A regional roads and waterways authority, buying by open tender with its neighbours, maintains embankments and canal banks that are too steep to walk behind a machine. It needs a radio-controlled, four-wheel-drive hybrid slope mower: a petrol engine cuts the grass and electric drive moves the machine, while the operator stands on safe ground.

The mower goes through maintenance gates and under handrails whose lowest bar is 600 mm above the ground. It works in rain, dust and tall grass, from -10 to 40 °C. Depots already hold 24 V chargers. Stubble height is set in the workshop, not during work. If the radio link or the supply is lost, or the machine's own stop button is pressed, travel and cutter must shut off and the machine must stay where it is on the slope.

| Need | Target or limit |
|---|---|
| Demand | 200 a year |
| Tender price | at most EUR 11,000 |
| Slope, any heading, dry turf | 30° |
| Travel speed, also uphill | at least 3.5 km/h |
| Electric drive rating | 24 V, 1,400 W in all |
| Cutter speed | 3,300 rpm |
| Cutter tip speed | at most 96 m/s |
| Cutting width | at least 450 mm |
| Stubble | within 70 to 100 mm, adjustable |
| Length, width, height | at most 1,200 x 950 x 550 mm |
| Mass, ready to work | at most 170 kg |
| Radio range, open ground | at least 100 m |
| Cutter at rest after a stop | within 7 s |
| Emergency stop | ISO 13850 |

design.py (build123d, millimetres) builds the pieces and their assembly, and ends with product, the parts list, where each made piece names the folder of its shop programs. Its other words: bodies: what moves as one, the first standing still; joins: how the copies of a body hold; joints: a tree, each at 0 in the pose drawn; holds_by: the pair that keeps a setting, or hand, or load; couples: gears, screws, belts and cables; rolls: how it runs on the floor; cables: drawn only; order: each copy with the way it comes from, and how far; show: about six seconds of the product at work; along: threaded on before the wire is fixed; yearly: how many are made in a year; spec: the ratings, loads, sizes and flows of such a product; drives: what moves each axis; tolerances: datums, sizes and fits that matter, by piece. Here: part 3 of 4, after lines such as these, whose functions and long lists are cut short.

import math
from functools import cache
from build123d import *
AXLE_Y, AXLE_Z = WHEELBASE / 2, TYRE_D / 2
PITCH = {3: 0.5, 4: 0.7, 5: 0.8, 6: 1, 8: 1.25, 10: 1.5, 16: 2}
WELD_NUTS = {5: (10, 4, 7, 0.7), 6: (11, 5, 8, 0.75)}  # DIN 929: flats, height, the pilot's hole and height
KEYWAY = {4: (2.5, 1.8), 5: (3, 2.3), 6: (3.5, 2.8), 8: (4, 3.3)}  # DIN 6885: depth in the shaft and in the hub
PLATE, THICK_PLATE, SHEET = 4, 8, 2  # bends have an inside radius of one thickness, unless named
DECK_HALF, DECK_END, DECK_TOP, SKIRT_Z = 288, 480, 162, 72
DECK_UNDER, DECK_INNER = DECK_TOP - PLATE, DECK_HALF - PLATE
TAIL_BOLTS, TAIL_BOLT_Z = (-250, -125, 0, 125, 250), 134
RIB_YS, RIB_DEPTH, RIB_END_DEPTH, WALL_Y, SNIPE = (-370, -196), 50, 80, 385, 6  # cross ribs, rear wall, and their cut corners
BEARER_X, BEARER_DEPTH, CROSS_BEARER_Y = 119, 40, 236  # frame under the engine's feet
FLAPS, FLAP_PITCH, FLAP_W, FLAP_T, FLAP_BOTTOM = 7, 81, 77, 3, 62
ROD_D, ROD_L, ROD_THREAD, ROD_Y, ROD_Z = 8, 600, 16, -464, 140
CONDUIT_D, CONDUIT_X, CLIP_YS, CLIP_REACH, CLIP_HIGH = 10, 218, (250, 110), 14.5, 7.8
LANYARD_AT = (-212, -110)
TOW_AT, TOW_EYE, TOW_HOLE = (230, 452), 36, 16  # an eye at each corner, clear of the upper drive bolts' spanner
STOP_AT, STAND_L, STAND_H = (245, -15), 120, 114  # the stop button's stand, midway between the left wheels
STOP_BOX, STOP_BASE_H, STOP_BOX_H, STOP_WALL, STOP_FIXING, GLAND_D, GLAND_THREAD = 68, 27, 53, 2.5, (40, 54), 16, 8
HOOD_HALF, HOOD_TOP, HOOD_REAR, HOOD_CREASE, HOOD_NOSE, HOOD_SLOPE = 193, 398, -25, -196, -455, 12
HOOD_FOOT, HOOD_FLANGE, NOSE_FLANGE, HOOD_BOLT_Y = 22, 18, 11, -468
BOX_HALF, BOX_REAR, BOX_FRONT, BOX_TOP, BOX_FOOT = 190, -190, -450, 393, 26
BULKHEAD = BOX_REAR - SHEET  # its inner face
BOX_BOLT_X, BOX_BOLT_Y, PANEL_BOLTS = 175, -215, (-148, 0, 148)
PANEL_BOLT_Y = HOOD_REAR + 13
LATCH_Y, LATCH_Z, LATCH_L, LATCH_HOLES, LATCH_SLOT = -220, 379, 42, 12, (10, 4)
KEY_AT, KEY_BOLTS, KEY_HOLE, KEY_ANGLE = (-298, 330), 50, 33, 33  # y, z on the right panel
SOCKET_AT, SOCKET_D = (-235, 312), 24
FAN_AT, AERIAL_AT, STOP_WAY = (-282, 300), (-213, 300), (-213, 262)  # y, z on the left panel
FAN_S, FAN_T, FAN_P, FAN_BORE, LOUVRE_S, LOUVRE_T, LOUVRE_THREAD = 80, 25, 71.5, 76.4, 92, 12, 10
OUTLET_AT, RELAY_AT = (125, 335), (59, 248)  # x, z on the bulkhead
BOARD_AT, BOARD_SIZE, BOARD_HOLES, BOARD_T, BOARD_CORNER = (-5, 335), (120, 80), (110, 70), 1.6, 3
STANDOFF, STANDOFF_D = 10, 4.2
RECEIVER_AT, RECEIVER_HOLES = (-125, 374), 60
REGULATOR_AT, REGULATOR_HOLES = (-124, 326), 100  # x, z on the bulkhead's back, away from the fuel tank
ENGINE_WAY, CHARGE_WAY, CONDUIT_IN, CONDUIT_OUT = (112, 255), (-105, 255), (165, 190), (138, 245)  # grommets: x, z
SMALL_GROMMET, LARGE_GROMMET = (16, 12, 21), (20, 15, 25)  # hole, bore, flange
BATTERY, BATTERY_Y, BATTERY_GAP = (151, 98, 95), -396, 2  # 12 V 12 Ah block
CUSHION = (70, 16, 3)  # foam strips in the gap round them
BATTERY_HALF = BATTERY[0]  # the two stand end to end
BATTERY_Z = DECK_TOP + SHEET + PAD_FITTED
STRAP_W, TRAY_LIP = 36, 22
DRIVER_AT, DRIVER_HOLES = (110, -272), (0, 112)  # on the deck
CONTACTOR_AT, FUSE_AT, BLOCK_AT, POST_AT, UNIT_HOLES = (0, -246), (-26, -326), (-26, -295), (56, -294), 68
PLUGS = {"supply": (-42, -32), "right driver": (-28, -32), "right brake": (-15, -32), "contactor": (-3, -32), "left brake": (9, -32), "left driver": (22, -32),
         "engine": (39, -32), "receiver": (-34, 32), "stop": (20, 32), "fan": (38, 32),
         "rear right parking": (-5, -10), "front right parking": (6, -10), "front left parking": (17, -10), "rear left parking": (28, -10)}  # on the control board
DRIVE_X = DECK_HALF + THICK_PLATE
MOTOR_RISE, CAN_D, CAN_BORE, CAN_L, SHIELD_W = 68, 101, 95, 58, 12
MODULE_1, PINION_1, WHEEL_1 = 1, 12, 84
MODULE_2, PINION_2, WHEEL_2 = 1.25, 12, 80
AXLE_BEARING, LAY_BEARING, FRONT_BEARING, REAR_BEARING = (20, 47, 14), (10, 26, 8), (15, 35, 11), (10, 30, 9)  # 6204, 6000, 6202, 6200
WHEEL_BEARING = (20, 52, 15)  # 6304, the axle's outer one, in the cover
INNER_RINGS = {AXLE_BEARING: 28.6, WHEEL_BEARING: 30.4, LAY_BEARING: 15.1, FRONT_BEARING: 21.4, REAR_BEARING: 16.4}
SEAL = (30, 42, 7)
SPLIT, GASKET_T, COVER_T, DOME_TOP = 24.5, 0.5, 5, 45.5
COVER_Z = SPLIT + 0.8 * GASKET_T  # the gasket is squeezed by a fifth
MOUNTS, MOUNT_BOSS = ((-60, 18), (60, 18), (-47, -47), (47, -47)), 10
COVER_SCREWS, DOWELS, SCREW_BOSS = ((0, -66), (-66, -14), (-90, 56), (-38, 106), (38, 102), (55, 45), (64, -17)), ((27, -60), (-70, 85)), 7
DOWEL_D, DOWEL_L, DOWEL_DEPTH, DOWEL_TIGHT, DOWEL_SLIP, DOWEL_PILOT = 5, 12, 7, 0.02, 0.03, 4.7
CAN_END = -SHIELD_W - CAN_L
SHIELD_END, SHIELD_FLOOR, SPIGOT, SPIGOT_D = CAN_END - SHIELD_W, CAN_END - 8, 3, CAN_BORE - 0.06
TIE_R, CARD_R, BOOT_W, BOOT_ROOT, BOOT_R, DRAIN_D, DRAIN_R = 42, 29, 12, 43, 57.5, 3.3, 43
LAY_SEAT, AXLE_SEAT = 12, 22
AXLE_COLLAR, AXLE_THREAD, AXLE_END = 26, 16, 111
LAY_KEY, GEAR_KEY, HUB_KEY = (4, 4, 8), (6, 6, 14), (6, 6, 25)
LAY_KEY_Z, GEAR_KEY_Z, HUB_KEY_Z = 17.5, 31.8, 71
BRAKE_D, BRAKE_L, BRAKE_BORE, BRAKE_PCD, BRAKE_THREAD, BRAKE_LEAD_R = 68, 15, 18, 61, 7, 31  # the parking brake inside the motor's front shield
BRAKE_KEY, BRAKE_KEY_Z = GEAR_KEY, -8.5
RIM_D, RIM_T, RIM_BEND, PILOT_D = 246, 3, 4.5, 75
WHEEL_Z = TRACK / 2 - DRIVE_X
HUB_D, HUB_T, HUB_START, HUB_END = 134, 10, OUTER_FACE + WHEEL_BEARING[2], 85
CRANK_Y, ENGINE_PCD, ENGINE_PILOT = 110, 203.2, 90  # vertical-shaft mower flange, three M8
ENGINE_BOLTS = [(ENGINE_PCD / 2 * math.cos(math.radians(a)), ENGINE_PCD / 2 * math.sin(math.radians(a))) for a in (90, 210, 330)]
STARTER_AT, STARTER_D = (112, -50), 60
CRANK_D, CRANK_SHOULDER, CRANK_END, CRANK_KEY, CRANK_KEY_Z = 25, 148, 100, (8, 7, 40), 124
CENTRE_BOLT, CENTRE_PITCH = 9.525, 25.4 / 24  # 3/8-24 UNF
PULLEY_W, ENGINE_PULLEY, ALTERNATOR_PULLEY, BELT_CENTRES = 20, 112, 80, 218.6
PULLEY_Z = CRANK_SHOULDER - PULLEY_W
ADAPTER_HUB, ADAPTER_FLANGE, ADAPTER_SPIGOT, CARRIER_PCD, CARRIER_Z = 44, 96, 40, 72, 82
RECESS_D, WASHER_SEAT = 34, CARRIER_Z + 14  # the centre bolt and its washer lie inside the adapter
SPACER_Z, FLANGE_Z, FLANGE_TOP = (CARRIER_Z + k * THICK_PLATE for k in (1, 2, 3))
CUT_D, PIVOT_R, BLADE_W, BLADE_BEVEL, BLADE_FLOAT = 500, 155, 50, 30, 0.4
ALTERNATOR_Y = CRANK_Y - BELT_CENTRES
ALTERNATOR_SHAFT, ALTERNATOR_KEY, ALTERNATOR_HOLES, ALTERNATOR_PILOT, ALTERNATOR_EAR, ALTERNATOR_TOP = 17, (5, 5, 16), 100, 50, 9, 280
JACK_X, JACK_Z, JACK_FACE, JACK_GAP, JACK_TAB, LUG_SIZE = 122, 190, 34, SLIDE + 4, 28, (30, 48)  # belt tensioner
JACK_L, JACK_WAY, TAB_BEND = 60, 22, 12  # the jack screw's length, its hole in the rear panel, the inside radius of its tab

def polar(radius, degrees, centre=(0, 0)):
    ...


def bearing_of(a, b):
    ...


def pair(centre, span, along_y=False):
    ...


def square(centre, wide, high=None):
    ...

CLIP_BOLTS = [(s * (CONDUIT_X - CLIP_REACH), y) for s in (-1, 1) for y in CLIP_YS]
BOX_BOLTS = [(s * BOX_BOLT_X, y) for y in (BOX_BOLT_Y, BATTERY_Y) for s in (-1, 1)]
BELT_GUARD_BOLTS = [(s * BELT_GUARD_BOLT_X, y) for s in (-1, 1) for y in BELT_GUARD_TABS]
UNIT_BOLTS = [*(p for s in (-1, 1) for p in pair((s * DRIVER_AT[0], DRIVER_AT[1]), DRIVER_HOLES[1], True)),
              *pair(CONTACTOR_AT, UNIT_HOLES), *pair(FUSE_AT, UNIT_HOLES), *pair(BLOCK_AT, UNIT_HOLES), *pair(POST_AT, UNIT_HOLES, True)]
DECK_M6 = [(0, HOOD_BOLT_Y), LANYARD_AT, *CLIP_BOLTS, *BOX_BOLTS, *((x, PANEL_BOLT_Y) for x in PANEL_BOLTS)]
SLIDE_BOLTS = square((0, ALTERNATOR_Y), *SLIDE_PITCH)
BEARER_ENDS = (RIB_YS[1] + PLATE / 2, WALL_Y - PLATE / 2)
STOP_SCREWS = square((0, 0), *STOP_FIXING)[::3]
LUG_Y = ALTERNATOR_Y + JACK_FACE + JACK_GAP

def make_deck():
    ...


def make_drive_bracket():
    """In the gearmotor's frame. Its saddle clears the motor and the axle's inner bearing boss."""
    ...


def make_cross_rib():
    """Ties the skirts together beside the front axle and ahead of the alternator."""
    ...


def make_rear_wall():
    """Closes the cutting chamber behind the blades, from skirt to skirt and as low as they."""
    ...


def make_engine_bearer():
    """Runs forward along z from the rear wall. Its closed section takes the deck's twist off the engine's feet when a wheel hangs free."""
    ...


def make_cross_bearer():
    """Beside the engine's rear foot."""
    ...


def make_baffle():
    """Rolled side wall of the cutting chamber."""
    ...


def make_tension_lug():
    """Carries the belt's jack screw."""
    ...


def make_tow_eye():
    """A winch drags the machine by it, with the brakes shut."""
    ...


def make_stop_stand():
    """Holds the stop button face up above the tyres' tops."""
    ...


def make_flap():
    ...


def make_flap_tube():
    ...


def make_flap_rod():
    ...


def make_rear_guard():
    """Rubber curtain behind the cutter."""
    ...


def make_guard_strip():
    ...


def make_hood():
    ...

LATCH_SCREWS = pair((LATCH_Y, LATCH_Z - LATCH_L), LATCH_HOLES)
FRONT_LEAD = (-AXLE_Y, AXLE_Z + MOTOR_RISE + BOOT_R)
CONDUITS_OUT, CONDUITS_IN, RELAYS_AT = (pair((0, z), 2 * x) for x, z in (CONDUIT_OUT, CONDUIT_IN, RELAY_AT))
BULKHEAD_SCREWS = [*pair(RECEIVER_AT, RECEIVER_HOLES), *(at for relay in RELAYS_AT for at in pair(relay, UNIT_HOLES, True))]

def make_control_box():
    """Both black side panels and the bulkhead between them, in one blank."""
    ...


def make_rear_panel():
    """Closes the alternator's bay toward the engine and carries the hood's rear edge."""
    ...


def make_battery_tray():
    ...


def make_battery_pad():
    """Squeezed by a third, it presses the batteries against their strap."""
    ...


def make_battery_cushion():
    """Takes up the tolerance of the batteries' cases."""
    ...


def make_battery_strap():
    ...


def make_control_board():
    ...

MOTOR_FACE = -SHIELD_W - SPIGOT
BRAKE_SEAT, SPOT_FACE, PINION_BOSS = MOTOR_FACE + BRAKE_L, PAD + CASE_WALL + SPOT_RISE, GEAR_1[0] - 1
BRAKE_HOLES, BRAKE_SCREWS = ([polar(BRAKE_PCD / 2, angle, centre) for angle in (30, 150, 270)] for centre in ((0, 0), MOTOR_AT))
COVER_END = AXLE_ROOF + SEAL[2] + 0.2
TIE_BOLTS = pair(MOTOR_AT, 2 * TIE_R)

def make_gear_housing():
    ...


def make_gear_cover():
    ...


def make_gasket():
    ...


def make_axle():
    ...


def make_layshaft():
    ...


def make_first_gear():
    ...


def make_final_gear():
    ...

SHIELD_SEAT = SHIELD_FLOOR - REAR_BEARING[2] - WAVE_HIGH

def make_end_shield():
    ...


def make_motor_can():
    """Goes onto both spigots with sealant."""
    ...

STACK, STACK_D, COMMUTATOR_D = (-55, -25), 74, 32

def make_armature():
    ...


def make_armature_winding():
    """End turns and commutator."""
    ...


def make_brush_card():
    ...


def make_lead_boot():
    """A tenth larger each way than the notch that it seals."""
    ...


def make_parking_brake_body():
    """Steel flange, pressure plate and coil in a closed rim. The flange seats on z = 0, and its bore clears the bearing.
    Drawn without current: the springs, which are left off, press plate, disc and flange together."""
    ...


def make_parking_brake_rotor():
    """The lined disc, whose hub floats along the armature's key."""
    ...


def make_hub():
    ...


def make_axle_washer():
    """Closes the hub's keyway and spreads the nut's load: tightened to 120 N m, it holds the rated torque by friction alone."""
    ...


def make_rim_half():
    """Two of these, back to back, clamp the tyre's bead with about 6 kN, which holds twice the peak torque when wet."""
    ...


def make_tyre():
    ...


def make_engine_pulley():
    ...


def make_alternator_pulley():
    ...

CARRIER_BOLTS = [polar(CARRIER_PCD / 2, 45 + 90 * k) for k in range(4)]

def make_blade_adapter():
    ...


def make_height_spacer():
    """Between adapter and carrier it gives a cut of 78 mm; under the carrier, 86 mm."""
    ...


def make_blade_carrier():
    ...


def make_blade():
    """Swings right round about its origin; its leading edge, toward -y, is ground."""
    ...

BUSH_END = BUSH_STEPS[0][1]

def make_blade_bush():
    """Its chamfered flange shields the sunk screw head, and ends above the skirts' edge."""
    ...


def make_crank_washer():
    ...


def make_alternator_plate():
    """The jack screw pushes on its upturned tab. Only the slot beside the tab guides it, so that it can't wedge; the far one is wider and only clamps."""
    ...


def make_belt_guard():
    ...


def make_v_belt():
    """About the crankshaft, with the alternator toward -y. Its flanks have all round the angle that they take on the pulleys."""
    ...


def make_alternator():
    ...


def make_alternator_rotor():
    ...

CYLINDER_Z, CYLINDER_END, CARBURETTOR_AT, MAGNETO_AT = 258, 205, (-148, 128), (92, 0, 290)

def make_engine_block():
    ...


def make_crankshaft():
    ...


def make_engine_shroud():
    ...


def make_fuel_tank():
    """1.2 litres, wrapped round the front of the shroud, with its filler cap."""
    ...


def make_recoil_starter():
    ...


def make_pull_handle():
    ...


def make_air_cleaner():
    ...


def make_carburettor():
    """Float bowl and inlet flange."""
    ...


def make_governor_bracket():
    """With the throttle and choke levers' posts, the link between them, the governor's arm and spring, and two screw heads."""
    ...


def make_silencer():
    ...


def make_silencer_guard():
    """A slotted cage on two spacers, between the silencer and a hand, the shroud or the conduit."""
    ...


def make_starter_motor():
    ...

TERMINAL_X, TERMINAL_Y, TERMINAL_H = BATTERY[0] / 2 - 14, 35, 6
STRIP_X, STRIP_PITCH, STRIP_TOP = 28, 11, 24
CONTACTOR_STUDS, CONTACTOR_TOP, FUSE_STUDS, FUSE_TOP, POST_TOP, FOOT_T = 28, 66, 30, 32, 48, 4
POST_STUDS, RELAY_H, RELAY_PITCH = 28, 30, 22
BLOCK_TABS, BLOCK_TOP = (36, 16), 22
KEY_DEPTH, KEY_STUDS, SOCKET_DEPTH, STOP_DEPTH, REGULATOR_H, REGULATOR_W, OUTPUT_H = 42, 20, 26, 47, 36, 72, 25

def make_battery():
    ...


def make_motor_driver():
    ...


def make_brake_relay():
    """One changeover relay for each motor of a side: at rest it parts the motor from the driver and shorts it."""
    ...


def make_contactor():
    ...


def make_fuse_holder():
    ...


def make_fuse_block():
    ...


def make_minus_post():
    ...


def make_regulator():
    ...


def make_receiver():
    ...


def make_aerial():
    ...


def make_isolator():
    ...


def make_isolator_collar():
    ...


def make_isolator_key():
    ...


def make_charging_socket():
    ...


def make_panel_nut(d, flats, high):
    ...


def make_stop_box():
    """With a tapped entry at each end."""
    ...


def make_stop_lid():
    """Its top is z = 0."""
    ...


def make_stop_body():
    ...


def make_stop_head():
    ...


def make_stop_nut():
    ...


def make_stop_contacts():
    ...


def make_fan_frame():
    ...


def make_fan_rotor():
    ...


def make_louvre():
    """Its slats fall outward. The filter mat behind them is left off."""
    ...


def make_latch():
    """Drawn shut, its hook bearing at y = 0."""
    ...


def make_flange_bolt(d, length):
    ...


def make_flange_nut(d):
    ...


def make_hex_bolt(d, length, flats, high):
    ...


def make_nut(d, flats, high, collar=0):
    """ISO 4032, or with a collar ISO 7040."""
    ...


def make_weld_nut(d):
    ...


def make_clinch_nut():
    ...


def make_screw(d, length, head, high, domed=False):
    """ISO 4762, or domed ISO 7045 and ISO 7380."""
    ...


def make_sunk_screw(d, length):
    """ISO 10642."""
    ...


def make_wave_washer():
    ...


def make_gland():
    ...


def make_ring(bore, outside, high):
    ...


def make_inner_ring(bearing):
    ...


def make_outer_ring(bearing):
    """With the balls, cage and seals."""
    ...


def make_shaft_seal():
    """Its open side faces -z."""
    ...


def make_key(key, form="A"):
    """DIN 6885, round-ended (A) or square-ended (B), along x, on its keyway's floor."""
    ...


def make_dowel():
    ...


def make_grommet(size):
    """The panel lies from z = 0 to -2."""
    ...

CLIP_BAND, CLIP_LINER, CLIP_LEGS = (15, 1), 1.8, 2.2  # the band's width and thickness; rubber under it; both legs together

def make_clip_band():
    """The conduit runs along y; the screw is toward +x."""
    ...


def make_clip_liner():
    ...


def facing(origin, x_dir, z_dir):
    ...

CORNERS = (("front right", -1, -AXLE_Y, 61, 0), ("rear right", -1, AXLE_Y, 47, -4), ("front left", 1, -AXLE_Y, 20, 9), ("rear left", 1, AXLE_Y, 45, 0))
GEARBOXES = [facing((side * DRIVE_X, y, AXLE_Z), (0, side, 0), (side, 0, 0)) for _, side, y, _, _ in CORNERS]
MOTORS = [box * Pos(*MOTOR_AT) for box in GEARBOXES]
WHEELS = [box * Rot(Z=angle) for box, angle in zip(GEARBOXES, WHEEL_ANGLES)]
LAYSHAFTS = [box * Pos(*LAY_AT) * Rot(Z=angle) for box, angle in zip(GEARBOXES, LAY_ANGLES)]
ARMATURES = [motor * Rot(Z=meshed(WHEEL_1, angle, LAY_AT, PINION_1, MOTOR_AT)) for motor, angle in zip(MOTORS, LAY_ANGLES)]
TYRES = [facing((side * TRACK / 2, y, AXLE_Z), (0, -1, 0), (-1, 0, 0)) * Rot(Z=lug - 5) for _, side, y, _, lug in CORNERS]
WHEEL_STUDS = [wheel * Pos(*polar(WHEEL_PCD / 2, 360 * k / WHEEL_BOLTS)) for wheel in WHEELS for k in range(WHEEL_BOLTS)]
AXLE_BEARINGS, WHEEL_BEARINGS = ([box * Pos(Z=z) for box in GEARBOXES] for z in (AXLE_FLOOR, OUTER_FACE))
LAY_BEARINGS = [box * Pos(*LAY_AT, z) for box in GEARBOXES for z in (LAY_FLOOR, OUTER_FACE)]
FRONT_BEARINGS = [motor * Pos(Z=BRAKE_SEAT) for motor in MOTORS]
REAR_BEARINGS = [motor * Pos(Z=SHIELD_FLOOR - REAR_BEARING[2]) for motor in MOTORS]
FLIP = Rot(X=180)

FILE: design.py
FLAP_XS = [FLAP_PITCH * (k - (FLAPS - 1) / 2) for k in range(FLAPS)]
CRANK, ALTERNATOR = Pos(0, CRANK_Y), Pos(0, ALTERNATOR_Y)
BLADES = [CRANK * Rot(Z=angle) * Pos(PIVOT_R, 0, CARRIER_Z) for angle in (0, 180)]
BLADE_Z = CARRIER_Z - BLADE_FLOAT - PLATE
BATTERIES = [Pos(s * BATTERY_HALF / 2, BATTERY_Y, BATTERY_Z) * Rot(Z=90 + 90 * s) for s in (-1, 1)]
CUSHIONS = [*(facing((x, BATTERY_Y + s * (BATTERY[1] / 2 + BATTERY_GAP), DECK_TOP + TRAY_LIP - CUSHION[1] / 2), (1, 0, 0), (0, -s, 0)) for s in (-1, 1) for x, _ in pair((0, 0), BATTERY_HALF)),
            *(facing((s * (BATTERY_HALF + BATTERY_GAP), BATTERY_Y, BATTERY_Z + BATTERY[2] / 2), (0, 0, 1), (-s, 0, 0)) for s in (-1, 1))]
DRIVERS = [Pos(s * DRIVER_AT[0], DRIVER_AT[1], DECK_TOP) * Rot(Z=90 - 90 * s) for s in (-1, 1)]
CLIPS = [Pos(s * CONDUIT_X, y, DECK_TOP) * Rot(Z=90 + 90 * s) for s in (-1, 1) for y in CLIP_YS]


def on_side(side, at, out=0):
    """On the outside of a black panel, y up."""
    return facing((side * (BOX_HALF + out), *at), (0, side, 0), (side, 0, 0))


def on_wall(y, at):
    """On a face across the machine that looks forward, y up."""
    return facing((at[0], y, at[1]), (1, 0, 0), (0, -1, 0))


def behind_wall(y, at):
    """On a face across the machine that looks back, y up."""
    return on_wall(y, at) * Rot(Y=180)


def on_deck(at, above=0):
    return Pos(*at, DECK_TOP + above)


def in_keyway(shaft_d, key, z):
    return facing((shaft_d / 2 - KEYWAY[key[0]][0], 0, z), (0, 0, 1), (1, 0, 0))


CLINCH_NUTS = [*(on_side(s, at, -SHEET) for s in (-1, 1) for at in LATCH_SCREWS), *(on_wall(BOX_REAR, at) for at in BULKHEAD_SCREWS)]
FAN_PLACE, REGULATOR_PLACE = on_side(1, FAN_AT, -SHEET - FAN_T), behind_wall(BOX_REAR, REGULATOR_AT)
STOP_BASE, STOP_LID = on_deck(STOP_AT, STAND_H), on_deck(STOP_AT, STAND_H + STOP_BOX_H)


if __name__ == "__main__":
    bracket, rib, baffle, flap, flap_tube, tow_eye = make_drive_bracket(), make_cross_rib(), make_baffle(), make_flap(), make_flap_tube(), make_tow_eye()
    housing, cover, gasket, seal, dowel = make_gear_housing(), make_gear_cover(), make_gasket(), make_shaft_seal(), make_dowel()
    axle, layshaft, first_gear, final_gear = make_axle(), make_layshaft(), make_first_gear(), make_final_gear()
    can, armature, winding, shield, brush_card = make_motor_can(), make_armature(), make_armature_winding(), make_end_shield(), make_brush_card()
    hub, rim_half, tyre, blade, bush = make_hub(), make_rim_half(), make_tyre(), make_blade(), make_blade_bush()
    inner, outer = ({size: make(size) for size in INNER_RINGS} for make in (make_inner_ring, make_outer_ring))
    keys = {size: make_key(size) for size in (LAY_KEY, GEAR_KEY, CRANK_KEY, ALTERNATOR_KEY)} | {HUB_KEY: make_key(HUB_KEY, "B")}
    cover_screw, tie_bolt, blade_screw = make_screw(5, 16, 8.5, 5), make_screw(5, 80, 8.5, 5), make_sunk_screw(10, 30)
    short_screw, fan_screw, board_screw = make_screw(4, 6, 8, 3.1, True), make_screw(4, 35, 8, 3.1, True), make_screw(3, 6, 5.6, 2.4, True)
    axle_nut, axle_washer, blade_nut, rod_nut = make_nut(AXLE_THREAD, 24, 14.8, 4.8), make_axle_washer(), make_nut(10, 16, 8.4, 3), make_nut(8, 13, 6.8, 2.4)
    battery, cushion, driver, latch, standoff = make_battery(), make_battery_cushion(), make_motor_driver(), make_latch(), make_ring(3, STANDOFF_D, STANDOFF)
    clip_band, clip_liner, clip_screw, receiver_screw = make_clip_band(), make_clip_liner(), make_screw(6, 12, 10.5, 3.3, True), make_screw(4, 10, 8, 3.1, True)
    small_grommet, large_grommet = make_grommet(SMALL_GROMMET), make_grommet(LARGE_GROMMET)
    weld_nuts, clinch_nut, guard_nut, latch_screw = {d: make_weld_nut(d) for d in WELD_NUTS}, make_clinch_nut(), make_nut(6, 10, 5.2, 1.8), make_screw(4, 8, 8, 3.1, True)
    bearer, wave_washer, boot, relay, louvre, gland = make_engine_bearer(), make_wave_washer(), make_lead_boot(), make_brake_relay(), make_louvre(), make_gland()
    brake_body, brake_rotor, brake_screw = make_parking_brake_body(), make_parking_brake_rotor(), make_screw(3, 12, 5.5, 3)
    bolt, nut = make_flange_bolt, make_flange_nut
    assembly = Compound(children=[
        Pos() * make_deck(),  # Deck-1
        *[box * bracket for box in GEARBOXES],  # Drive bracket
        *[on_wall(y, (0, DECK_UNDER)) * rib for y in RIB_YS],  # Cross rib
        on_wall(WALL_Y, (0, DECK_UNDER)) * make_rear_wall(),  # Rear wall-1
        *[on_wall(BEARER_ENDS[1], (s * BEARER_X, DECK_UNDER - BEARER_DEPTH / 2)) * bearer for s in (-1, 1)],  # Engine bearer
        on_wall(CROSS_BEARER_Y, (0, DECK_UNDER)) * make_cross_bearer(),  # Cross bearer-1
        *[Pos(0, CRANK_Y, SKIRT_Z) * Rot(Z=angle) * baffle for angle in (0, 180)],  # Baffle
        on_wall(LUG_Y + THICK_PLATE, (JACK_X, DECK_TOP)) * make_tension_lug(),  # Tension lug-1
        on_deck((0, BATTERY_Y)) * make_battery_tray(),  # Battery tray-1
        on_deck(STOP_AT) * make_stop_stand(),  # Stop stand-1
        *[facing((*at, DECK_TOP), (0, 1, 0), (1, 0, 0)) * tow_eye for at in square((0, 0), 2 * TOW_AT[0], 2 * TOW_AT[1])],  # Tow eye
        *[at * weld_nuts[6] for at in (*(on_deck(at, -PLATE) * FLIP for at in DECK_M6), *(on_deck(at) for at in BELT_GUARD_BOLTS))],  # Large weld nut
        *[on_deck(at, -PLATE) * FLIP * weld_nuts[5] for at in UNIT_BOLTS],  # Small weld nut
        *[on_wall(ROD_Y, (x, ROD_Z)) * flap for x in FLAP_XS],  # Flap
        *[Pos(x, ROD_Y, ROD_Z) * flap_tube for x in FLAP_XS],  # Flap tube
        Pos(0, ROD_Y, ROD_Z) * Rot(Y=90) * make_flap_rod(),  # Flap rod-1
        *[Pos(s * DECK_HALF, ROD_Y, ROD_Z) * Rot(Y=90 * s) * rod_nut for s in (-1, 1)],  # Rod nut
        on_wall(DECK_END - PLATE, (0, TAIL_BOLT_Z)) * make_rear_guard(),  # Rear guard-1
        on_wall(DECK_END - 2 * PLATE, (0, TAIL_BOLT_Z)) * make_guard_strip(),  # Guard strip-1
        *[on_wall(DECK_END, (x, TAIL_BOLT_Z)) * FLIP * bolt(6, 20) for x in TAIL_BOLTS],  # Rear guard bolt
        *[on_wall(DECK_END - 3 * PLATE, (x, TAIL_BOLT_Z)) * guard_nut for x in TAIL_BOLTS],  # Rear guard nut

        *[box * housing for box in GEARBOXES],  # Gear housing
        *[box * cover for box in GEARBOXES],  # Gear cover
        *[box * Pos(Z=SPLIT) * gasket for box in GEARBOXES],  # Gasket
        *[box * Pos(*at, SPLIT - DOWEL_DEPTH) * dowel for box in GEARBOXES for at in DOWELS],  # Dowel
        *[box * Pos(*at, COVER_Z + COVER_T) * cover_screw for box in GEARBOXES for at in COVER_SCREWS],  # Cover screw
        *[box * Pos(Z=COVER_END - SEAL[2]) * seal for box in GEARBOXES],  # Shaft seal
        *[at * outer[AXLE_BEARING] for at in AXLE_BEARINGS],  # Axle bearing outer ring
        *[at * inner[AXLE_BEARING] for at in AXLE_BEARINGS],  # Axle bearing inner ring
        *[at * outer[WHEEL_BEARING] for at in WHEEL_BEARINGS],  # Wheel bearing outer ring
        *[at * inner[WHEEL_BEARING] for at in WHEEL_BEARINGS],  # Wheel bearing inner ring
        *[at * outer[LAY_BEARING] for at in LAY_BEARINGS],  # Layshaft bearing outer ring
        *[at * inner[LAY_BEARING] for at in LAY_BEARINGS],  # Layshaft bearing inner ring
        *[at * outer[FRONT_BEARING] for at in FRONT_BEARINGS],  # Pinion bearing outer ring
        *[at * inner[FRONT_BEARING] for at in FRONT_BEARINGS],  # Pinion bearing inner ring

        *[at * outer[REAR_BEARING] for at in REAR_BEARINGS],  # Shield bearing outer ring
        *[at * inner[REAR_BEARING] for at in REAR_BEARINGS],  # Shield bearing inner ring
        *[at * layshaft for at in LAYSHAFTS],  # Layshaft
        *[at * first_gear for at in LAYSHAFTS],  # First gear
        *[at * in_keyway(LAY_SEAT, LAY_KEY, LAY_KEY_Z) * keys[LAY_KEY] for at in LAYSHAFTS],  # Layshaft key
        *[at * axle for at in WHEELS],  # Axle
        *[at * final_gear for at in WHEELS],  # Final gear
        *[at * in_keyway(AXLE_SEAT, GEAR_KEY, GEAR_KEY_Z) * keys[GEAR_KEY] for at in WHEELS],  # Gear key
        *[at * can for at in MOTORS],  # Motor stator
        *[at * armature for at in ARMATURES],  # Motor armature
        *[at * winding for at in ARMATURES],  # Armature winding
        *[at * Pos(Z=BRAKE_SEAT) * brake_body for at in MOTORS],  # Parking brake body
        *[at * Pos(Z=BRAKE_SEAT) * brake_rotor for at in ARMATURES],  # Parking brake rotor
        *[at * in_keyway(BRAKE_BORE, BRAKE_KEY, BRAKE_KEY_Z) * keys[BRAKE_KEY] for at in ARMATURES],  # Brake key
        *[box * Pos(*at, SPOT_FACE) * brake_screw for box in GEARBOXES for at in BRAKE_SCREWS],  # Brake screw
        *[at * shield for at in MOTORS],  # End shield
        *[at * brush_card for at in MOTORS],  # Brush card
        *[at * boot for at in MOTORS],  # Lead boot
        *[at * Pos(Z=SHIELD_SEAT) * wave_washer for at in MOTORS],  # Wave washer
        *[at * Pos(x, 0, SHIELD_FLOOR + 2) * short_screw for at in MOTORS for x in (-CARD_R, CARD_R)],  # Brush card screw
        *[box * Pos(*at, SHIELD_END) * FLIP * tie_bolt for box in GEARBOXES for at in TIE_BOLTS],  # Tie bolt
        *[box * Pos(*at, -THICK_PLATE) * FLIP * bolt(8, 20) for box in GEARBOXES for at in MOUNTS[:2]],  # Upper drive bolt
        *[box * Pos(*at, -THICK_PLATE - PLATE) * FLIP * bolt(8, 25) for box in GEARBOXES for at in MOUNTS[2:]],  # Lower drive bolt

        *[at * hub for at in WHEELS],  # Hub
        *[at * in_keyway(AXLE_BEARING[0], HUB_KEY, HUB_KEY_Z) * keys[HUB_KEY] for at in WHEELS],  # Hub key
        *[at * Pos(Z=HUB_END) * axle_washer for at in WHEELS],  # Axle washer
        *[at * Pos(Z=HUB_END + PLATE) * axle_nut for at in WHEELS],  # Axle nut
        *[at * Pos(Z=WHEEL_Z) * way * rim_half for at in WHEELS for way in (FLIP, Pos())],  # Rim half
        *[at * tyre for at in TYRES],  # Tyre
        *[at * Pos(Z=WHEEL_Z + RIM_T) * bolt(10, 20) for at in WHEEL_STUDS],  # Wheel bolt

        CRANK * make_engine_block(),  # Engine block-1
        CRANK * make_crankshaft(),  # Crankshaft-1
        CRANK * make_engine_shroud(),  # Engine shroud-1
        CRANK * make_fuel_tank(),  # Fuel tank-1
        CRANK * make_recoil_starter(),  # Recoil starter-1
        CRANK * make_pull_handle(),  # Pull handle-1
        CRANK * make_air_cleaner(),  # Air cleaner-1
        CRANK * make_carburettor(),  # Carburettor-1
        CRANK * make_governor_bracket(),  # Governor bracket-1
        CRANK * make_silencer(),  # Silencer-1
        CRANK * make_silencer_guard(),  # Silencer guard-1
        CRANK * make_starter_motor(),  # Starter motor-1
        *[CRANK * Pos(*at, DECK_UNDER) * FLIP * bolt(8, 25) for at in ENGINE_BOLTS],  # Engine bolt
        CRANK * in_keyway(CRANK_D, CRANK_KEY, CRANK_KEY_Z) * keys[CRANK_KEY],  # Crank key-1
        CRANK * Pos(Z=PULLEY_Z) * make_engine_pulley(),  # Engine pulley-1
        CRANK * make_blade_adapter(),  # Blade adapter-1
        CRANK * Pos(Z=WASHER_SEAT - THICK_PLATE) * make_crank_washer(),  # Crank washer-1
        CRANK * Pos(Z=WASHER_SEAT - THICK_PLATE) * FLIP * make_hex_bolt(CENTRE_BOLT, 38.1, 14.3, 6),  # Centre bolt-1
        CRANK * Pos(Z=SPACER_Z) * make_height_spacer(),  # Height spacer-1
        CRANK * Pos(Z=CARRIER_Z) * make_blade_carrier(),  # Blade carrier-1
        *[CRANK * Pos(*at, CARRIER_Z) * FLIP * bolt(8, 25) for at in CARRIER_BOLTS],  # Carrier bolt
        *[at * Pos(Z=BLADE_Z - CARRIER_Z) * blade for at in BLADES],  # Blade
        *[at * bush for at in BLADES],  # Blade bush
        *[at * Pos(Z=BUSH_END) * FLIP * blade_screw for at in BLADES],  # Blade screw
        *[at * Pos(Z=THICK_PLATE) * blade_nut for at in BLADES],  # Blade nut

        ALTERNATOR * Pos(Z=DECK_TOP) * make_alternator_plate(),  # Alternator plate-1
        ALTERNATOR * make_alternator(),  # Alternator-1
        ALTERNATOR * make_alternator_rotor(),  # Alternator rotor-1
        *[on_deck(at, THICK_PLATE + ALTERNATOR_EAR) * bolt(6, 16) for at in square((0, ALTERNATOR_Y), ALTERNATOR_HOLES)],  # Alternator bolt
        *[on_deck(at, THICK_PLATE) * bolt(8, 25) for at in SLIDE_BOLTS],  # Slide bolt
        *[on_deck(at, -PLATE) * FLIP * nut(8) for at in SLIDE_BOLTS],  # Slide nut
        on_wall(ALTERNATOR_Y + JACK_FACE + JACK_L, (JACK_X, JACK_Z)) * FLIP * make_hex_bolt(8, JACK_L, 13, 5.3),  # Jack screw-1
        on_wall(LUG_Y + THICK_PLATE, (JACK_X, JACK_Z)) * FLIP * make_nut(8, 13, 6.8),  # Jack nut-1
        ALTERNATOR * in_keyway(ALTERNATOR_SHAFT, ALTERNATOR_KEY, PULLEY_Z + PULLEY_W / 2 + 0.5) * keys[ALTERNATOR_KEY],  # Alternator key-1
        ALTERNATOR * Pos(Z=PULLEY_Z) * make_alternator_pulley(),  # Alternator pulley-1
        ALTERNATOR * Pos(Z=PULLEY_Z - 4) * make_ring(8.4, 23, 4),  # Pulley washer-1
        ALTERNATOR * Pos(Z=PULLEY_Z - 4) * FLIP * make_screw(8, 20, 14, 4.4, True),  # Pulley bolt-1
        CRANK * Pos(Z=PULLEY_Z + PULLEY_W / 2) * make_v_belt(),  # V-belt-1
        Pos() * make_belt_guard(),  # Belt guard-1
        *[on_deck(at, -PLATE - SHEET) * FLIP * bolt(6, 12) for at in BELT_GUARD_BOLTS],  # Belt guard bolt

        Pos() * make_control_box(),  # Control box-1
        Pos() * make_rear_panel(),  # Rear panel-1
        Pos() * make_hood(),  # Hood-1
        on_deck((0, HOOD_BOLT_Y), SHEET) * bolt(6, 12),  # Hood bolt-1
        *[on_deck(at, SHEET) * bolt(6, 12) for at in (*BOX_BOLTS[:2], *((x, PANEL_BOLT_Y) for x in PANEL_BOLTS))],  # Panel bolt
        *[on_side(s, (LATCH_Y, LATCH_Z)) * latch for s in (-1, 1)],  # Hood latch
        *[on_side(s, at, 2) * latch_screw for s in (-1, 1) for at in LATCH_SCREWS],  # Latch screw
        on_deck((0, BATTERY_Y), SHEET) * make_battery_pad(),  # Battery pad-1
        *[at * cushion for at in CUSHIONS],  # Battery cushion
        *[at * battery for at in BATTERIES],  # Battery
        Pos(0, BATTERY_Y) * make_battery_strap(),  # Battery strap-1
        *[on_deck(at, 2 * SHEET) * bolt(6, 16) for at in BOX_BOLTS[2:]],  # Strap bolt
        *[at * driver for at in DRIVERS],  # Motor driver
        on_deck(CONTACTOR_AT) * make_contactor(),  # Contactor-1
        on_deck(FUSE_AT) * make_fuse_holder(),  # Main fuse-1
        on_deck(BLOCK_AT) * make_fuse_block(),  # Fuse block-1
        on_deck(POST_AT) * Rot(Z=90) * make_minus_post(),  # Minus post-1
        *[on_deck(at, FOOT_T) * bolt(5, 16) for at in UNIT_BOLTS],  # Unit bolt
        REGULATOR_PLACE * make_regulator(),  # Regulator-1
        *[behind_wall(BOX_REAR + FOOT_T, at) * bolt(5, 16) for at in pair(REGULATOR_AT, REGULATOR_HOLES)],  # Regulator bolt
        *[on_wall(BULKHEAD, at) * nut(5) for at in pair(REGULATOR_AT, REGULATOR_HOLES)],  # Regulator nut
        *[on_wall(BOX_REAR, at) * standoff for at in square(BOARD_AT, *BOARD_HOLES)],  # Standoff
        *[at * FLIP * clinch_nut for at in CLINCH_NUTS],  # Clinch nut
        on_wall(BOX_REAR - STANDOFF, BOARD_AT) * make_control_board(),  # Control board-1
        *[on_wall(BOX_REAR - STANDOFF - BOARD_T, at) * board_screw for at in square(BOARD_AT, *BOARD_HOLES)],  # Board screw
        on_wall(BULKHEAD, RECEIVER_AT) * make_receiver(),  # Receiver-1
        *[on_wall(BULKHEAD - FOOT_T, at) * receiver_screw for at in pair(RECEIVER_AT, RECEIVER_HOLES)],  # Receiver screw
        *[on_wall(BULKHEAD, at) * Rot(Z=90) * relay for at in RELAYS_AT],  # Brake relay
        *[on_wall(BULKHEAD - FOOT_T, at) * receiver_screw for at in BULKHEAD_SCREWS[2:]],  # Relay screw
        FAN_PLACE * make_fan_frame(),  # Fan frame-1
        FAN_PLACE * make_fan_rotor(),  # Fan rotor-1
        *[FAN_PLACE * Pos(*at) * FLIP * fan_screw for at in square((0, 0), FAN_P)],  # Fan screw
        *[at * louvre for at in (on_side(1, FAN_AT), behind_wall(BOX_REAR, OUTLET_AT))],  # Filter louvre
        *[on_wall(BULKHEAD, at) * receiver_screw for at in square(OUTLET_AT, FAN_P)],  # Louvre screw
        on_side(-1, KEY_AT) * make_isolator(),  # Isolator-1
        on_side(-1, KEY_AT) * make_isolator_collar(),  # Isolator collar-1
        on_side(-1, KEY_AT) * Rot(Z=-KEY_ANGLE) * make_isolator_key(),  # Isolator key-1
        *[on_side(-1, at, FOOT_T + 1) * bolt(5, 16) for at in pair(KEY_AT, KEY_BOLTS)],  # Isolator bolt
        *[on_side(-1, at, -SHEET) * FLIP * nut(5) for at in pair(KEY_AT, KEY_BOLTS)],  # Isolator nut
        on_side(-1, SOCKET_AT) * make_charging_socket(),  # Charging socket-1
        on_side(-1, SOCKET_AT, -SHEET) * FLIP * make_panel_nut(SOCKET_D, 30, 4),  # Socket nut-1
        STOP_BASE * make_stop_box(),  # Emergency stop box-1
        *[STOP_BASE * Pos(*at, STOP_WALL) * latch_screw for at in STOP_SCREWS],  # Stop box screw
        *[STOP_BASE * Pos(0, s * STOP_BOX / 2, STOP_BASE_H / 2) * Rot(X=-90 * s) * gland for s in (-1, 1)],  # Cable gland
        STOP_LID * make_stop_lid(),  # Emergency stop lid-1
        STOP_LID * make_stop_body(),  # Emergency stop body-1
        STOP_LID * make_stop_head(),  # Emergency stop button-1
        STOP_LID * make_stop_nut(),  # Emergency stop nut-1
        STOP_LID * make_stop_contacts(),  # Emergency stop contacts-1
        on_side(1, AERIAL_AT) * make_aerial(),  # Aerial-1
        on_side(1, AERIAL_AT, -SHEET) * FLIP * make_panel_nut(6, 10, 3),  # Aerial nut-1
        *[at * small_grommet for at in (*(on_side(s, FRONT_LEAD) for s in (-1, 1)), *(on_wall(BULKHEAD, at) for at in CONDUITS_OUT), *(on_wall(HOOD_REAR - SHEET, at) for at in CONDUITS_IN),
                                         on_side(1, STOP_WAY))],  # Small grommet
        *[at * large_grommet for at in (on_wall(BULKHEAD, ENGINE_WAY), on_wall(BULKHEAD, CHARGE_WAY), on_wall(HOOD_REAR - SHEET, ENGINE_WAY))],  # Large grommet
        *[at * clip_band for at in CLIPS],  # P-clip band
        *[at * clip_liner for at in CLIPS],  # P-clip liner
        *[on_deck(at, CLIP_LEGS) * clip_screw for at in CLIP_BOLTS],  # Clip screw
        on_deck(LANYARD_AT) * bolt(6, 12),  # Lanyard bolt-1
    ])


# ================================================================ the product
def made(folder, material, finish, **more):
    return {"folder": folder, "material": material, "finish": finish, **more}


def bought(name, finish, material, grams, **more):
    return {"bought": name, "finish": finish, "material": material, "grams": grams, **more}


def thread(male, d, start, end, at=(0, 0), pitch=None):
    return {"male": male, "d": d, "pitch": pitch or PITCH[d], "from": [*at, start], "to": [*at, end]}


def flange_bolt(d, length, finish="zinc steel", locked=False):
    """Locked where it goes into a tapped hole or a weld nut; the others have a locking nut."""
    grams = round(7.85e-3 * (math.pi * d**2 / 4 * length + 2.3 * d**3), 1)
    return bought(f"hex flange bolt M{d} x {length}, class 8.8, zinc plated, DIN 6921" + ", thread lock patch" * locked, finish, "steel, class 8.8", grams, threads=[thread(True, d, 0, -length)])


def flange_nut(d, finish="zinc steel"):
    return bought(f"serrated flange nut M{d}, class 8, zinc plated, DIN 6923", finish, "steel, class 8", {5: 2.1, 8: 7.9}[d], threads=[thread(False, d, 0, d)])


def weld_nut(d):
    _, high, _, pilot_high = WELD_NUTS[d]
    return bought(f"hexagon weld nut M{d}, DIN 929, unplated", GREY, "mild steel S235", {5: 2.2, 6: 3.2}[d], threads=[thread(False, d, -pilot_high, high)])


def parallel_key(size, form="A"):
    return bought("parallel key DIN6885 {} {} x {} x {}, steel C45".format(form, *size), "bright steel", "steel C45", round({"A": 7.2e-3, "B": 7.8e-3}[form] * math.prod(size), 1))


def grommet(size):
    return bought(f"rubber grommet for a {size[0]} mm hole, {size[0]} x {size[1]}, 2 mm panel", "black rubber", "rubber", 2, flexible=True)


def c(name, *numbers):
    """Copies of a piece by their numbers."""
    return [f"{name}-{k}" for k in numbers or (1,)]


def first(name, count):
    return c(name, *range(1, count + 1))


def of_corner(k, name, count=1):
    return c(name, *range(k * count + 1, (k + 1) * count + 1))


def put(copies, way=None, travel=60, **more):
    return {"put": copies, **({"from": list(way), "travel": travel} if way else {}), **more}


def group(name, steps, way, travel):
    return [{"group": name, "steps": steps}, put(["@" + name], way, travel)]


def spot(place, *point):
    return tuple(round(v, 2) for v in (place * Pos(*point)).position)


def cable(d, finish, *corners):
    """A cable laid from corner to corner, round each at a little over three diameters."""
    points, through = [Vector(*corner) for corner in corners], []
    ways = [(b - a).normalized() for a, b in zip(points, points[1:])]
    stations = [(points[0], ways[0])]
    for corner, before, after in zip(points[1:], ways, ways[1:]):
        cut = 3.3 * d * math.tan(math.radians(before.get_angle(after)) / 2)
        stations += [(corner - before * cut, before), (corner + after * cut, after)]
    for point, way in [*stations, (points[-1], ways[-1])]:
        through.append(["frame", [round(v, 2) for v in point], [round(v, 3) for v in way]])
    return {"d": d, "finish": finish, "through": through}


X, Y, Z, MINUS_X, MINUS_Y, MINUS_Z = (1, 0, 0), (0, 1, 0), (0, 0, 1), (-1, 0, 0), (0, -1, 0), (0, 0, -1)
GREY, RED, BLACK, YELLOW_ZINC, DARK = "#565b66 paint", "#ee2a22 paint", "#1b1b1d paint", "#c79a45 paint", "#26272a plastic"
ENGINE = "vertical-shaft petrol engine 224 cc, 4.5 kW, 14 N m, recoil and 24 V electric start, 1.2 l tank"
MOTOR = "frameless brushed DC motor 24 V 350 W 3000 rpm 1.1 N m, with keyed pinion shaft, four-core lead and suppression capacitors"
BRAKE = "slim spring-applied brake 1.5 N m, 24 V 10 W, bore 18, 68 x 15, flange, enclosed, class F"
GENERATOR = "permanent-magnet alternator 28 V 1.5 kW at 4600 rpm, three-phase"
ISOLATOR, FAN = "battery isolator key switch 24 V 200 A", "axial fan 80 x 80 x 25, 24 V 2.4 W, 64 m3/h"
STOP, P_CLIP = "emergency stop station 68 x 68, 40 mm head, twist release, 1 NO + 1 NC, IP65", "P-clip 10 mm, band 15 wide, rubber-lined steel, M6"
SOCKET, AERIAL = "charging socket 24 V 10 A, two poles, with screw cap", "stub aerial 2.4 GHz with bulkhead socket"
ENGINE_PARTS = [f"{name}-1" for name in ("Engine block", "Crankshaft", "Engine shroud", "Fuel tank", "Recoil starter", "Pull handle", "Air cleaner", "Carburettor", "Governor bracket",
                                         "Silencer", "Silencer guard", "Starter motor")]
BEARINGS = {"Axle bearing": (6204, AXLE_BEARING, 106), "Wheel bearing": (6304, WHEEL_BEARING, 144), "Layshaft bearing": (6000, LAY_BEARING, 19), "Pinion bearing": (6202, FRONT_BEARING, 45), "Shield bearing": (6200, REAR_BEARING, 32)}
CHASSIS_PARTS = [*first("Drive bracket", 4), *first("Cross rib", 2), "Rear wall-1", *first("Engine bearer", 2), "Cross bearer-1", *first("Baffle", 2), *first("Tow eye", 4),
                 "Tension lug-1", "Battery tray-1", "Stop stand-1"]
FRAME_SEAMS = [[bearer, copy] for bearer in first("Engine bearer", 2) for copy in ("Cross rib-2", "Rear wall-1", "Cross bearer-1")]
UNDER_NUTS = [*first("Large weld nut", len(DECK_M6)), *first("Small weld nut", len(UNIT_BOLTS))]
TOP_NUTS = first("Large weld nut", len(DECK_M6 + BELT_GUARD_BOLTS))[len(DECK_M6):]
RATIO = WHEEL_1 / PINION_1 * WHEEL_2 / PINION_2


def gearmotor_steps(k):
    """Builds one gearmotor on the bench, packed with grease, then bolts it to its bracket. Each bearing is pressed onto its shaft by its inner ring;
    the shafts then slide into their seats by hand, and the pinion is meshed in sight before the cover goes on.
    The parking brake rides in on the armature, leads upward, and is screwed fast before the gears cover its screws."""
    name, side = CORNERS[k][:2]
    out, inward = (side, 0, 0), (-side, 0, 0)
    one = lambda piece, count=1: of_corner(k, piece, count)
    rings = lambda bearing, count=1, which=0: [one(f"{bearing} {ring} ring", count)[which] for ring in ("outer", "inner")]
    key_way = lambda place: [round(v, 4) for v in Plane(place).x_dir]
    across = [round(v, 4) for v in (WHEELS[k].position - LAYSHAFTS[k].position).normalized()]
    layshaft = [put(one("Layshaft")), put(one("Layshaft key"), key_way(LAYSHAFTS[k]), 10), put(one("First gear"), inward, 30),
                put(rings("Layshaft bearing", 2), inward, 20), put(rings("Layshaft bearing", 2, 1), out, 20)]
    axle = [put(one("Axle")), put(one("Gear key"), key_way(WHEELS[k]), 10), put(one("Final gear"), out, 95),
            put(rings("Axle bearing"), inward, 25), put(rings("Wheel bearing"), out, 75)]
    armature = [put(one("Motor armature") + one("Armature winding")), put(one("Brake key"), key_way(ARMATURES[k]), 10), put(one("Parking brake body") + one("Parking brake rotor"), out, 45),
                put(rings("Pinion bearing"), out, 45), put(rings("Shield bearing"), inward, 20)]
    shield = [put(one("End shield")), put(one("Wave washer"), out, 20), put(one("Brush card") + one("Lead boot"), out, 25), put(one("Brush card screw", 2), out, 20)]
    bench = [
        put(one("Gear housing")), *group(f"{name} armature set", armature, inward, 50), put(one("Brake screw", 3), out, 30),
        put(one("Motor stator"), inward, 90), *group(f"{name} end shield", shield, inward, 35), put(one("Tie bolt", 2), inward, 85),
        *group(f"{name} gear train", [*layshaft, *group(f"{name} axle set", axle, across, 40)], out, 55),
        put(one("Hub key"), key_way(WHEELS[k]), 10), put(one("Dowel", 2), out, 20), put(one("Gasket"), out, 95), put(one("Gear cover"), out, 95), put(one("Cover screw", 7), out, 30),
        put(one("Shaft seal"), out, 65), put(one("Hub"), out, 65), put(one("Axle washer"), out, 30), put(one("Axle nut"), out, 30)]
    return [*group(f"{name} gearmotor", bench, out, 120), put(one("Upper drive bolt", 2), inward, 25), put(one("Lower drive bolt", 2), inward, 30)]


def wheel_steps(k):
    """Lays the tyre between its rim halves and bolts the three to the hub, which stays on its axle."""
    name, side = CORNERS[k][:2]
    out, halves = (side, 0, 0), of_corner(k, "Rim half", 2)
    bench = [put(halves[:1]), put(of_corner(k, "Tyre"), out, 80), put(halves[1:], out, 60)]
    return [*group(f"{name} wheel set", bench, out, 80), put(of_corner(k, "Wheel bolt", 4), out, 40)]


def corner_bodies(k):
    name, one = CORNERS[k][0], lambda piece, count=1: of_corner(k, piece, count)
    wheel = [("Axle",), ("Final gear",), ("Gear key",), ("Axle bearing inner ring",), ("Wheel bearing inner ring",), ("Hub",), ("Hub key",), ("Axle washer",), ("Axle nut",),
             ("Rim half", 2), ("Tyre",), ("Wheel bolt", 4)]
    lay = [("Layshaft",), ("First gear",), ("Layshaft key",), ("Layshaft bearing inner ring", 2)]
    rotor = [("Motor armature",), ("Armature winding",), ("Parking brake rotor",), ("Brake key",), ("Pinion bearing inner ring",), ("Shield bearing inner ring",)]
    return {f"{name} {body}": [copy for piece in pieces for copy in one(*piece)] for body, pieces in (("wheel", wheel), ("layshaft", lay), ("armature", rotor))}


def corner_joins(k):
    one = lambda piece, count=1: of_corner(k, piece, count)
    (housing,), (cover,) = one("Gear housing"), one("Gear cover")
    fits = [(*one("Shaft seal"), cover),
            *((*one(f"{bearing} inner ring"), *one("Axle")) for bearing in ("Axle bearing", "Wheel bearing")), *((ring, *one("Layshaft")) for ring in one("Layshaft bearing inner ring", 2)),
            *((*one(f"{bearing} inner ring"), *one("Motor armature")) for bearing in ("Pinion bearing", "Shield bearing")),
            (*one("First gear"), *one("Layshaft")), (*one("Final gear"), *one("Axle")), *((pin, housing) for pin in one("Dowel", 2)),
            *((*one("Tyre"), half) for half in one("Rim half", 2))]
    return [[a, b, "press"] for a, b in fits]


def bearing_seat(at, z):
    """A bearing's H7 seat, drawn at the middle of its band."""
    return {"at": [*(round(v, 3) for v in at), z], "size": "JS7", "position": 0.05, "ra": 1.6}


def shoulder(at, r, z):
    """A face that sets a shaft's end play, at that radius from its axis."""
    return {"at": [round(at[0] - r, 3), round(at[1], 3), round(z, 3)], "place": 0.05}


def hinge(name, at, axis, on="frame", **more):
    return {"name": name, "type": "hinge", "on": on, "moves": name, "at": list(at), "axis": list(axis), **more}


# ---------------------------------------------------------------- wiring
MAIN, POWER, SIGNAL, STOP_LEAD, LEAD = 8, 6.5, 4, 6, 8  # across: 16 and 10 mm2 single core, control cable, 2 x 0.75 mm2 outdoor cable, 2 x 2.5 mm2
BRAKE_WIRE = 1.6  # 0.5 mm2, single or as a flat pair
PLUS, MINUS, SHEATH = "red plastic", "black plastic", "black rubber"
STUD_Z, POST_Z, FUSE_Z = DECK_TOP + CONTACTOR_TOP - 7, DECK_TOP + POST_TOP - 12, DECK_TOP + FUSE_TOP
SWITCHED, LIVE = pair(CONTACTOR_AT, CONTACTOR_STUDS, True)
FRONT_POST, REAR_POST = pair(POST_AT, POST_STUDS, True)
FUSE_OUT, FUSE_IN = pair(FUSE_AT, FUSE_STUDS)
CHARGE_IN, CONTROL_OUT, CHARGE_OUT, CONTROL_IN = ((*at, DECK_TOP + BLOCK_TOP) for at in square(BLOCK_AT, *BLOCK_TABS))
KEY_IN, KEY_OUT = ((KEY_DEPTH - BOX_HALF, *at) for at in pair(KEY_AT, KEY_STUDS))
BOARD_FACE, RELAY_FACE = BOX_REAR - STANDOFF - BOARD_T, BULKHEAD - RELAY_H
STARTER_FACE = CRANK_Y + STARTER_AT[1] - STARTER_D / 2 - 8
STOP_FRONT, STOP_REAR = (spot(STOP_BASE, 0, s * 19, STOP_BASE_H / 2) for s in (-1, 1))
MAGNETO = spot(CRANK, *MAGNETO_AT)


def at_stud(stud, z, toward, d=8):
    """Where a ring lug that leaves toward that point lies against a stud."""
    return (*polar(d / 2, bearing_of(stud, toward), stud), z)


def from_plug(name, out, shift=0):
    x, z = BOARD_AT[0] + PLUGS[name][0] + shift, BOARD_AT[1] + PLUGS[name][1]
    return (x, BOARD_FACE, z), (x, BOARD_FACE - out, z)


def down_to(point, z):
    return (*point[:2], z), point


def side_cables(k, s):
    """One side's motors, each through its brake relay; the relays' coils; the driver's supply and signal."""
    side, strip = ("right", "left")[k], lambda poles: spot(DRIVERS[k], STRIP_X, poles * STRIP_PITCH, STRIP_TOP)
    front, rear, plus, minus = strip(-2 * s), strip(2 * s), strip(-0.5), strip(0.5)
    (inner, low), (_, high), (outer, _), _ = square(RELAY_AT, RELAY_PITCH)
    to_relay = lambda x, z, y: ((s * x, y, z), (s * x, RELAY_FACE, z))
    boot_x, boot_z = s * (DRIVE_X + SHIELD_END + 2), FRONT_LEAD[1]
    aside = ((20, -281, POST_Z + 4), (84, -279, POST_Z + 2))[k]
    deck_z, (in_x, in_z), (out_x, out_z) = DECK_TOP + CLIP_HIGH, CONDUIT_IN, CONDUIT_OUT
    return [
        cable(LEAD, SHEATH, (boot_x, -AXLE_Y, boot_z), (s * 120, -AXLE_Y, boot_z), *to_relay(inner, high, -285)),
        cable(CONDUIT_D, SHEATH, (boot_x, AXLE_Y, boot_z), (s * 178, 360, 304), (s * 142, 352, 252), (s * 192, 326, 205), (s * CONDUIT_X, 300, deck_z), (s * CONDUIT_X, 78, deck_z),
              (s * in_x, 20, in_z), (s * in_x, -70, in_z), (s * in_x, -115, 215), (s * out_x, -165, out_z), (s * out_x, -262, out_z), *to_relay(outer, high, -262)),
        *(cable(LEAD, SHEATH, *down_to(pole, low)[::-1], *to_relay(x, low, pole[1])) for pole, x in ((front, inner), (rear, outer))),
        cable(3, SHEATH, *from_plug(f"{side} brake", 12), (s * 44, BOARD_FACE - 12, 290), (s * 44, BOARD_FACE - 12, RELAY_AT[1] + 25)),
        cable(POWER, PLUS, at_stud(SWITCHED, STUD_Z, plus), *down_to(plus, STUD_Z)),
        cable(POWER, MINUS, at_stud(REAR_POST, POST_Z + 3 * k, aside), aside, *down_to(minus, POST_Z + 18)),
        cable(SIGNAL, SHEATH, *from_plug(f"{side} driver", 70), *down_to(spot(DRIVERS[k], -STRIP_X, 8 * k, STRIP_TOP), 290))]


def brake_pair(lead, plug, out):
    """A parking brake's two cores lie inside its motor's sheath as far as the last bend, then rise to their plug on the board."""
    *shared, (_, start, way), _, _ = lead["through"]
    tail = cable(BRAKE_WIRE, SHEATH, start, Vector(start) + Vector(way) * 4, *from_plug(plug, out)[::-1])
    return tail | {"through": shared + tail["through"]}


def brake_wire(motor, s, finish):
    """From the brake's coil to the keyed socket at the root of the motor's lead, bonded to the can between its two upper magnets."""
    along_can = (CAN_BORE - BRAKE_WIRE) / 2 - 0.1
    way = ((BRAKE_LEAD_R, MOTOR_FACE), (BRAKE_LEAD_R, MOTOR_FACE - 4), (along_can, STACK[1]), (along_can, STACK[0]), (BOOT_ROOT - 3, CAN_END + 6), (BOOT_ROOT - 3, CAN_END))
    return cable(BRAKE_WIRE, finish, *(spot(motor, s, r, z) for r, z in way))


def to_engine(dx, dz):
    x, z = ENGINE_WAY[0] + dx, ENGINE_WAY[1] + dz
    return (x, BULKHEAD - 42, z), (x, STARTER_FACE, z)

def ignition_lead():
    """Two cores from the ignition relay's contact to the magneto's stop terminal and earth: under the starter's cables through both grommets, then round the starter."""
    (x, _, z), _ = to_engine(0, -5.6)
    outside, end = STARTER_AT[0] + STARTER_D / 2 + 8, (MAGNETO[0], MAGNETO[1] - 5, MAGNETO[2] - 3)
    return cable(3, SHEATH, *from_plug("engine", 20, 4), (x + 14, BOARD_FACE - 20, 290), (x + 14, BOARD_FACE - 20, z - 8), (x, BULKHEAD - 14, z), (x, STARTER_FACE - 25, z),
                 (outside, STARTER_FACE, z - 8), (outside, *end[1:]), end)


def phase(k):
    """An arch from the alternator to the regulator, with slack for the belt's adjustment."""
    start, end = (-38, ALTERNATOR_Y + 8 * k, ALTERNATOR_TOP + 8), spot(REGULATOR_PLACE, 8 * k, 18, REGULATOR_H)
    return cable(POWER, MINUS, *down_to(start, end[2])[::-1], (end[0], start[1], end[2]), end)


def from_regulator(dx):
    return down_to((CHARGE_WAY[0] + dx, BOX_REAR + OUTPUT_H, REGULATOR_AT[1] - REGULATOR_W / 2), CHARGE_WAY[1])[::-1]


SIDE_CABLES = {"right": side_cables(0, -1), "left": side_cables(1, 1)}
CABLES = [
    *SIDE_CABLES["right"], *SIDE_CABLES["left"],
    cable(MAIN, MINUS, spot(BATTERIES[0], TERMINAL_X + 6, -TERMINAL_Y, BATTERY[2] + 4), spot(BATTERIES[1], TERMINAL_X + 6, TERMINAL_Y, BATTERY[2] + 4)),
    cable(MAIN, PLUS, *down_to(spot(BATTERIES[0], TERMINAL_X, TERMINAL_Y, BATTERY[2] + TERMINAL_H), 300)[::-1], (FUSE_IN[0], -292, 300), (*FUSE_IN, 225), (*FUSE_IN, FUSE_Z)),
    cable(MAIN, MINUS, *down_to(spot(BATTERIES[1], TERMINAL_X, -TERMINAL_Y, BATTERY[2] + TERMINAL_H), 300)[::-1], *down_to((*FRONT_POST, DECK_TOP + POST_TOP), 300)),
    cable(MAIN, PLUS, (*FUSE_OUT, FUSE_Z), (*FUSE_OUT, 240), (FUSE_OUT[0] - 10, *KEY_IN[1:]), KEY_IN),
    cable(MAIN, PLUS, KEY_OUT, (-50, *KEY_OUT[1:]), *down_to((*LIVE, DECK_TOP + CONTACTOR_TOP), 280)),
    *(phase(k) for k in (-1, 0, 1)),
    cable(POWER, PLUS, *from_regulator(-3.5), (CHARGE_WAY[0] - 3.5, -215, CHARGE_WAY[1]), (CHARGE_WAY[0] - 3.5, -250, 275), (CHARGE_WAY[0] - 3.5, -318, 262),
          at_stud(FUSE_OUT, FUSE_Z - 5, (CHARGE_WAY[0], -318), 6)),
    cable(POWER, MINUS, *from_regulator(3.5), (CHARGE_WAY[0] + 3.5, -215, CHARGE_WAY[1]), (CHARGE_WAY[0] + 3.5, -250, 275), (-92, -300, 252), (20, -300, 235), at_stud(FRONT_POST, POST_Z + 5, (20, -300))),
    cable(POWER, PLUS, (4, LIVE[1], STUD_Z), (80, LIVE[1], STUD_Z), *to_engine(-3.5, -1.2)),
    cable(POWER, MINUS, at_stud(FRONT_POST, POST_Z + 2, (100, -318)), (100, -318, 215), (ENGINE_WAY[0] + 3.5, -300, 278), *to_engine(3.5, -1.2)),
    cable(SIGNAL, SHEATH, *from_plug("engine", 30), (ENGINE_WAY[0], BOARD_FACE - 30, 290), (ENGINE_WAY[0], BULKHEAD - 30, ENGINE_WAY[1] + 4.2), to_engine(0, 4.2)[1]),
    cable(2.5, PLUS, at_stud(LIVE, STUD_Z + 5, (-25, -235)), (-25, -235, 240), *down_to(CONTROL_IN, 250)),
    cable(2.5, PLUS, *from_plug("supply", BOARD_FACE - CONTROL_OUT[1], -2), (-34, CONTROL_OUT[1], 250), *down_to(CONTROL_OUT, 205)),
    cable(2.5, MINUS, *from_plug("supply", 60, 2), (30, -270, 235), at_stud(REAR_POST, POST_Z + 7, (30, -270))),
    cable(SIGNAL, SHEATH, *from_plug("contactor", 90), (0, CONTACTOR_AT[1] - 48, DECK_TOP + 30), (0, CONTACTOR_AT[1] - 32, DECK_TOP + 30)),
    cable(STOP_LEAD, SHEATH, *from_plug("stop", 34), (110, BOARD_FACE - 34, 367), (162, *STOP_WAY), (STOP_AT[0], *STOP_WAY), (STOP_AT[0], -100, STOP_FRONT[2]), STOP_FRONT),
    cable(STOP_LEAD, SHEATH, STOP_REAR, (STOP_AT[0], MAGNETO[1], STOP_REAR[2]), MAGNETO),
    ignition_lead(),
    cable(3, SHEATH, *from_plug("fan", 16), spot(FAN_PLACE, FAN_S / 2 + 24, 20, 8), spot(FAN_PLACE, FAN_S / 2, 20, 8)),
    cable(SIGNAL, SHEATH, *from_plug("receiver", 26), (RECEIVER_AT[0] + 12, BOARD_FACE - 26, RECEIVER_AT[1]), (RECEIVER_AT[0] + 12, BULKHEAD - 15, RECEIVER_AT[1])),
    cable(2, SHEATH, (RECEIVER_AT[0] - 14, BULKHEAD - 15, RECEIVER_AT[1]), (RECEIVER_AT[0] - 14, -250, RECEIVER_AT[1]), (70, -250, 325), (120, *AERIAL_AT), (BOX_HALF - 12, *AERIAL_AT)),
    cable(3, PLUS, (SOCKET_DEPTH - BOX_HALF, SOCKET_AT[0] - 4, SOCKET_AT[1]), (-120, SOCKET_AT[0] - 4, SOCKET_AT[1]), (-85, -312, 250), *down_to(CHARGE_IN, 215)),
    cable(3, PLUS, *down_to(CHARGE_OUT, 215)[::-1], at_stud(FUSE_OUT, FUSE_Z - 2, CHARGE_OUT, 6)),
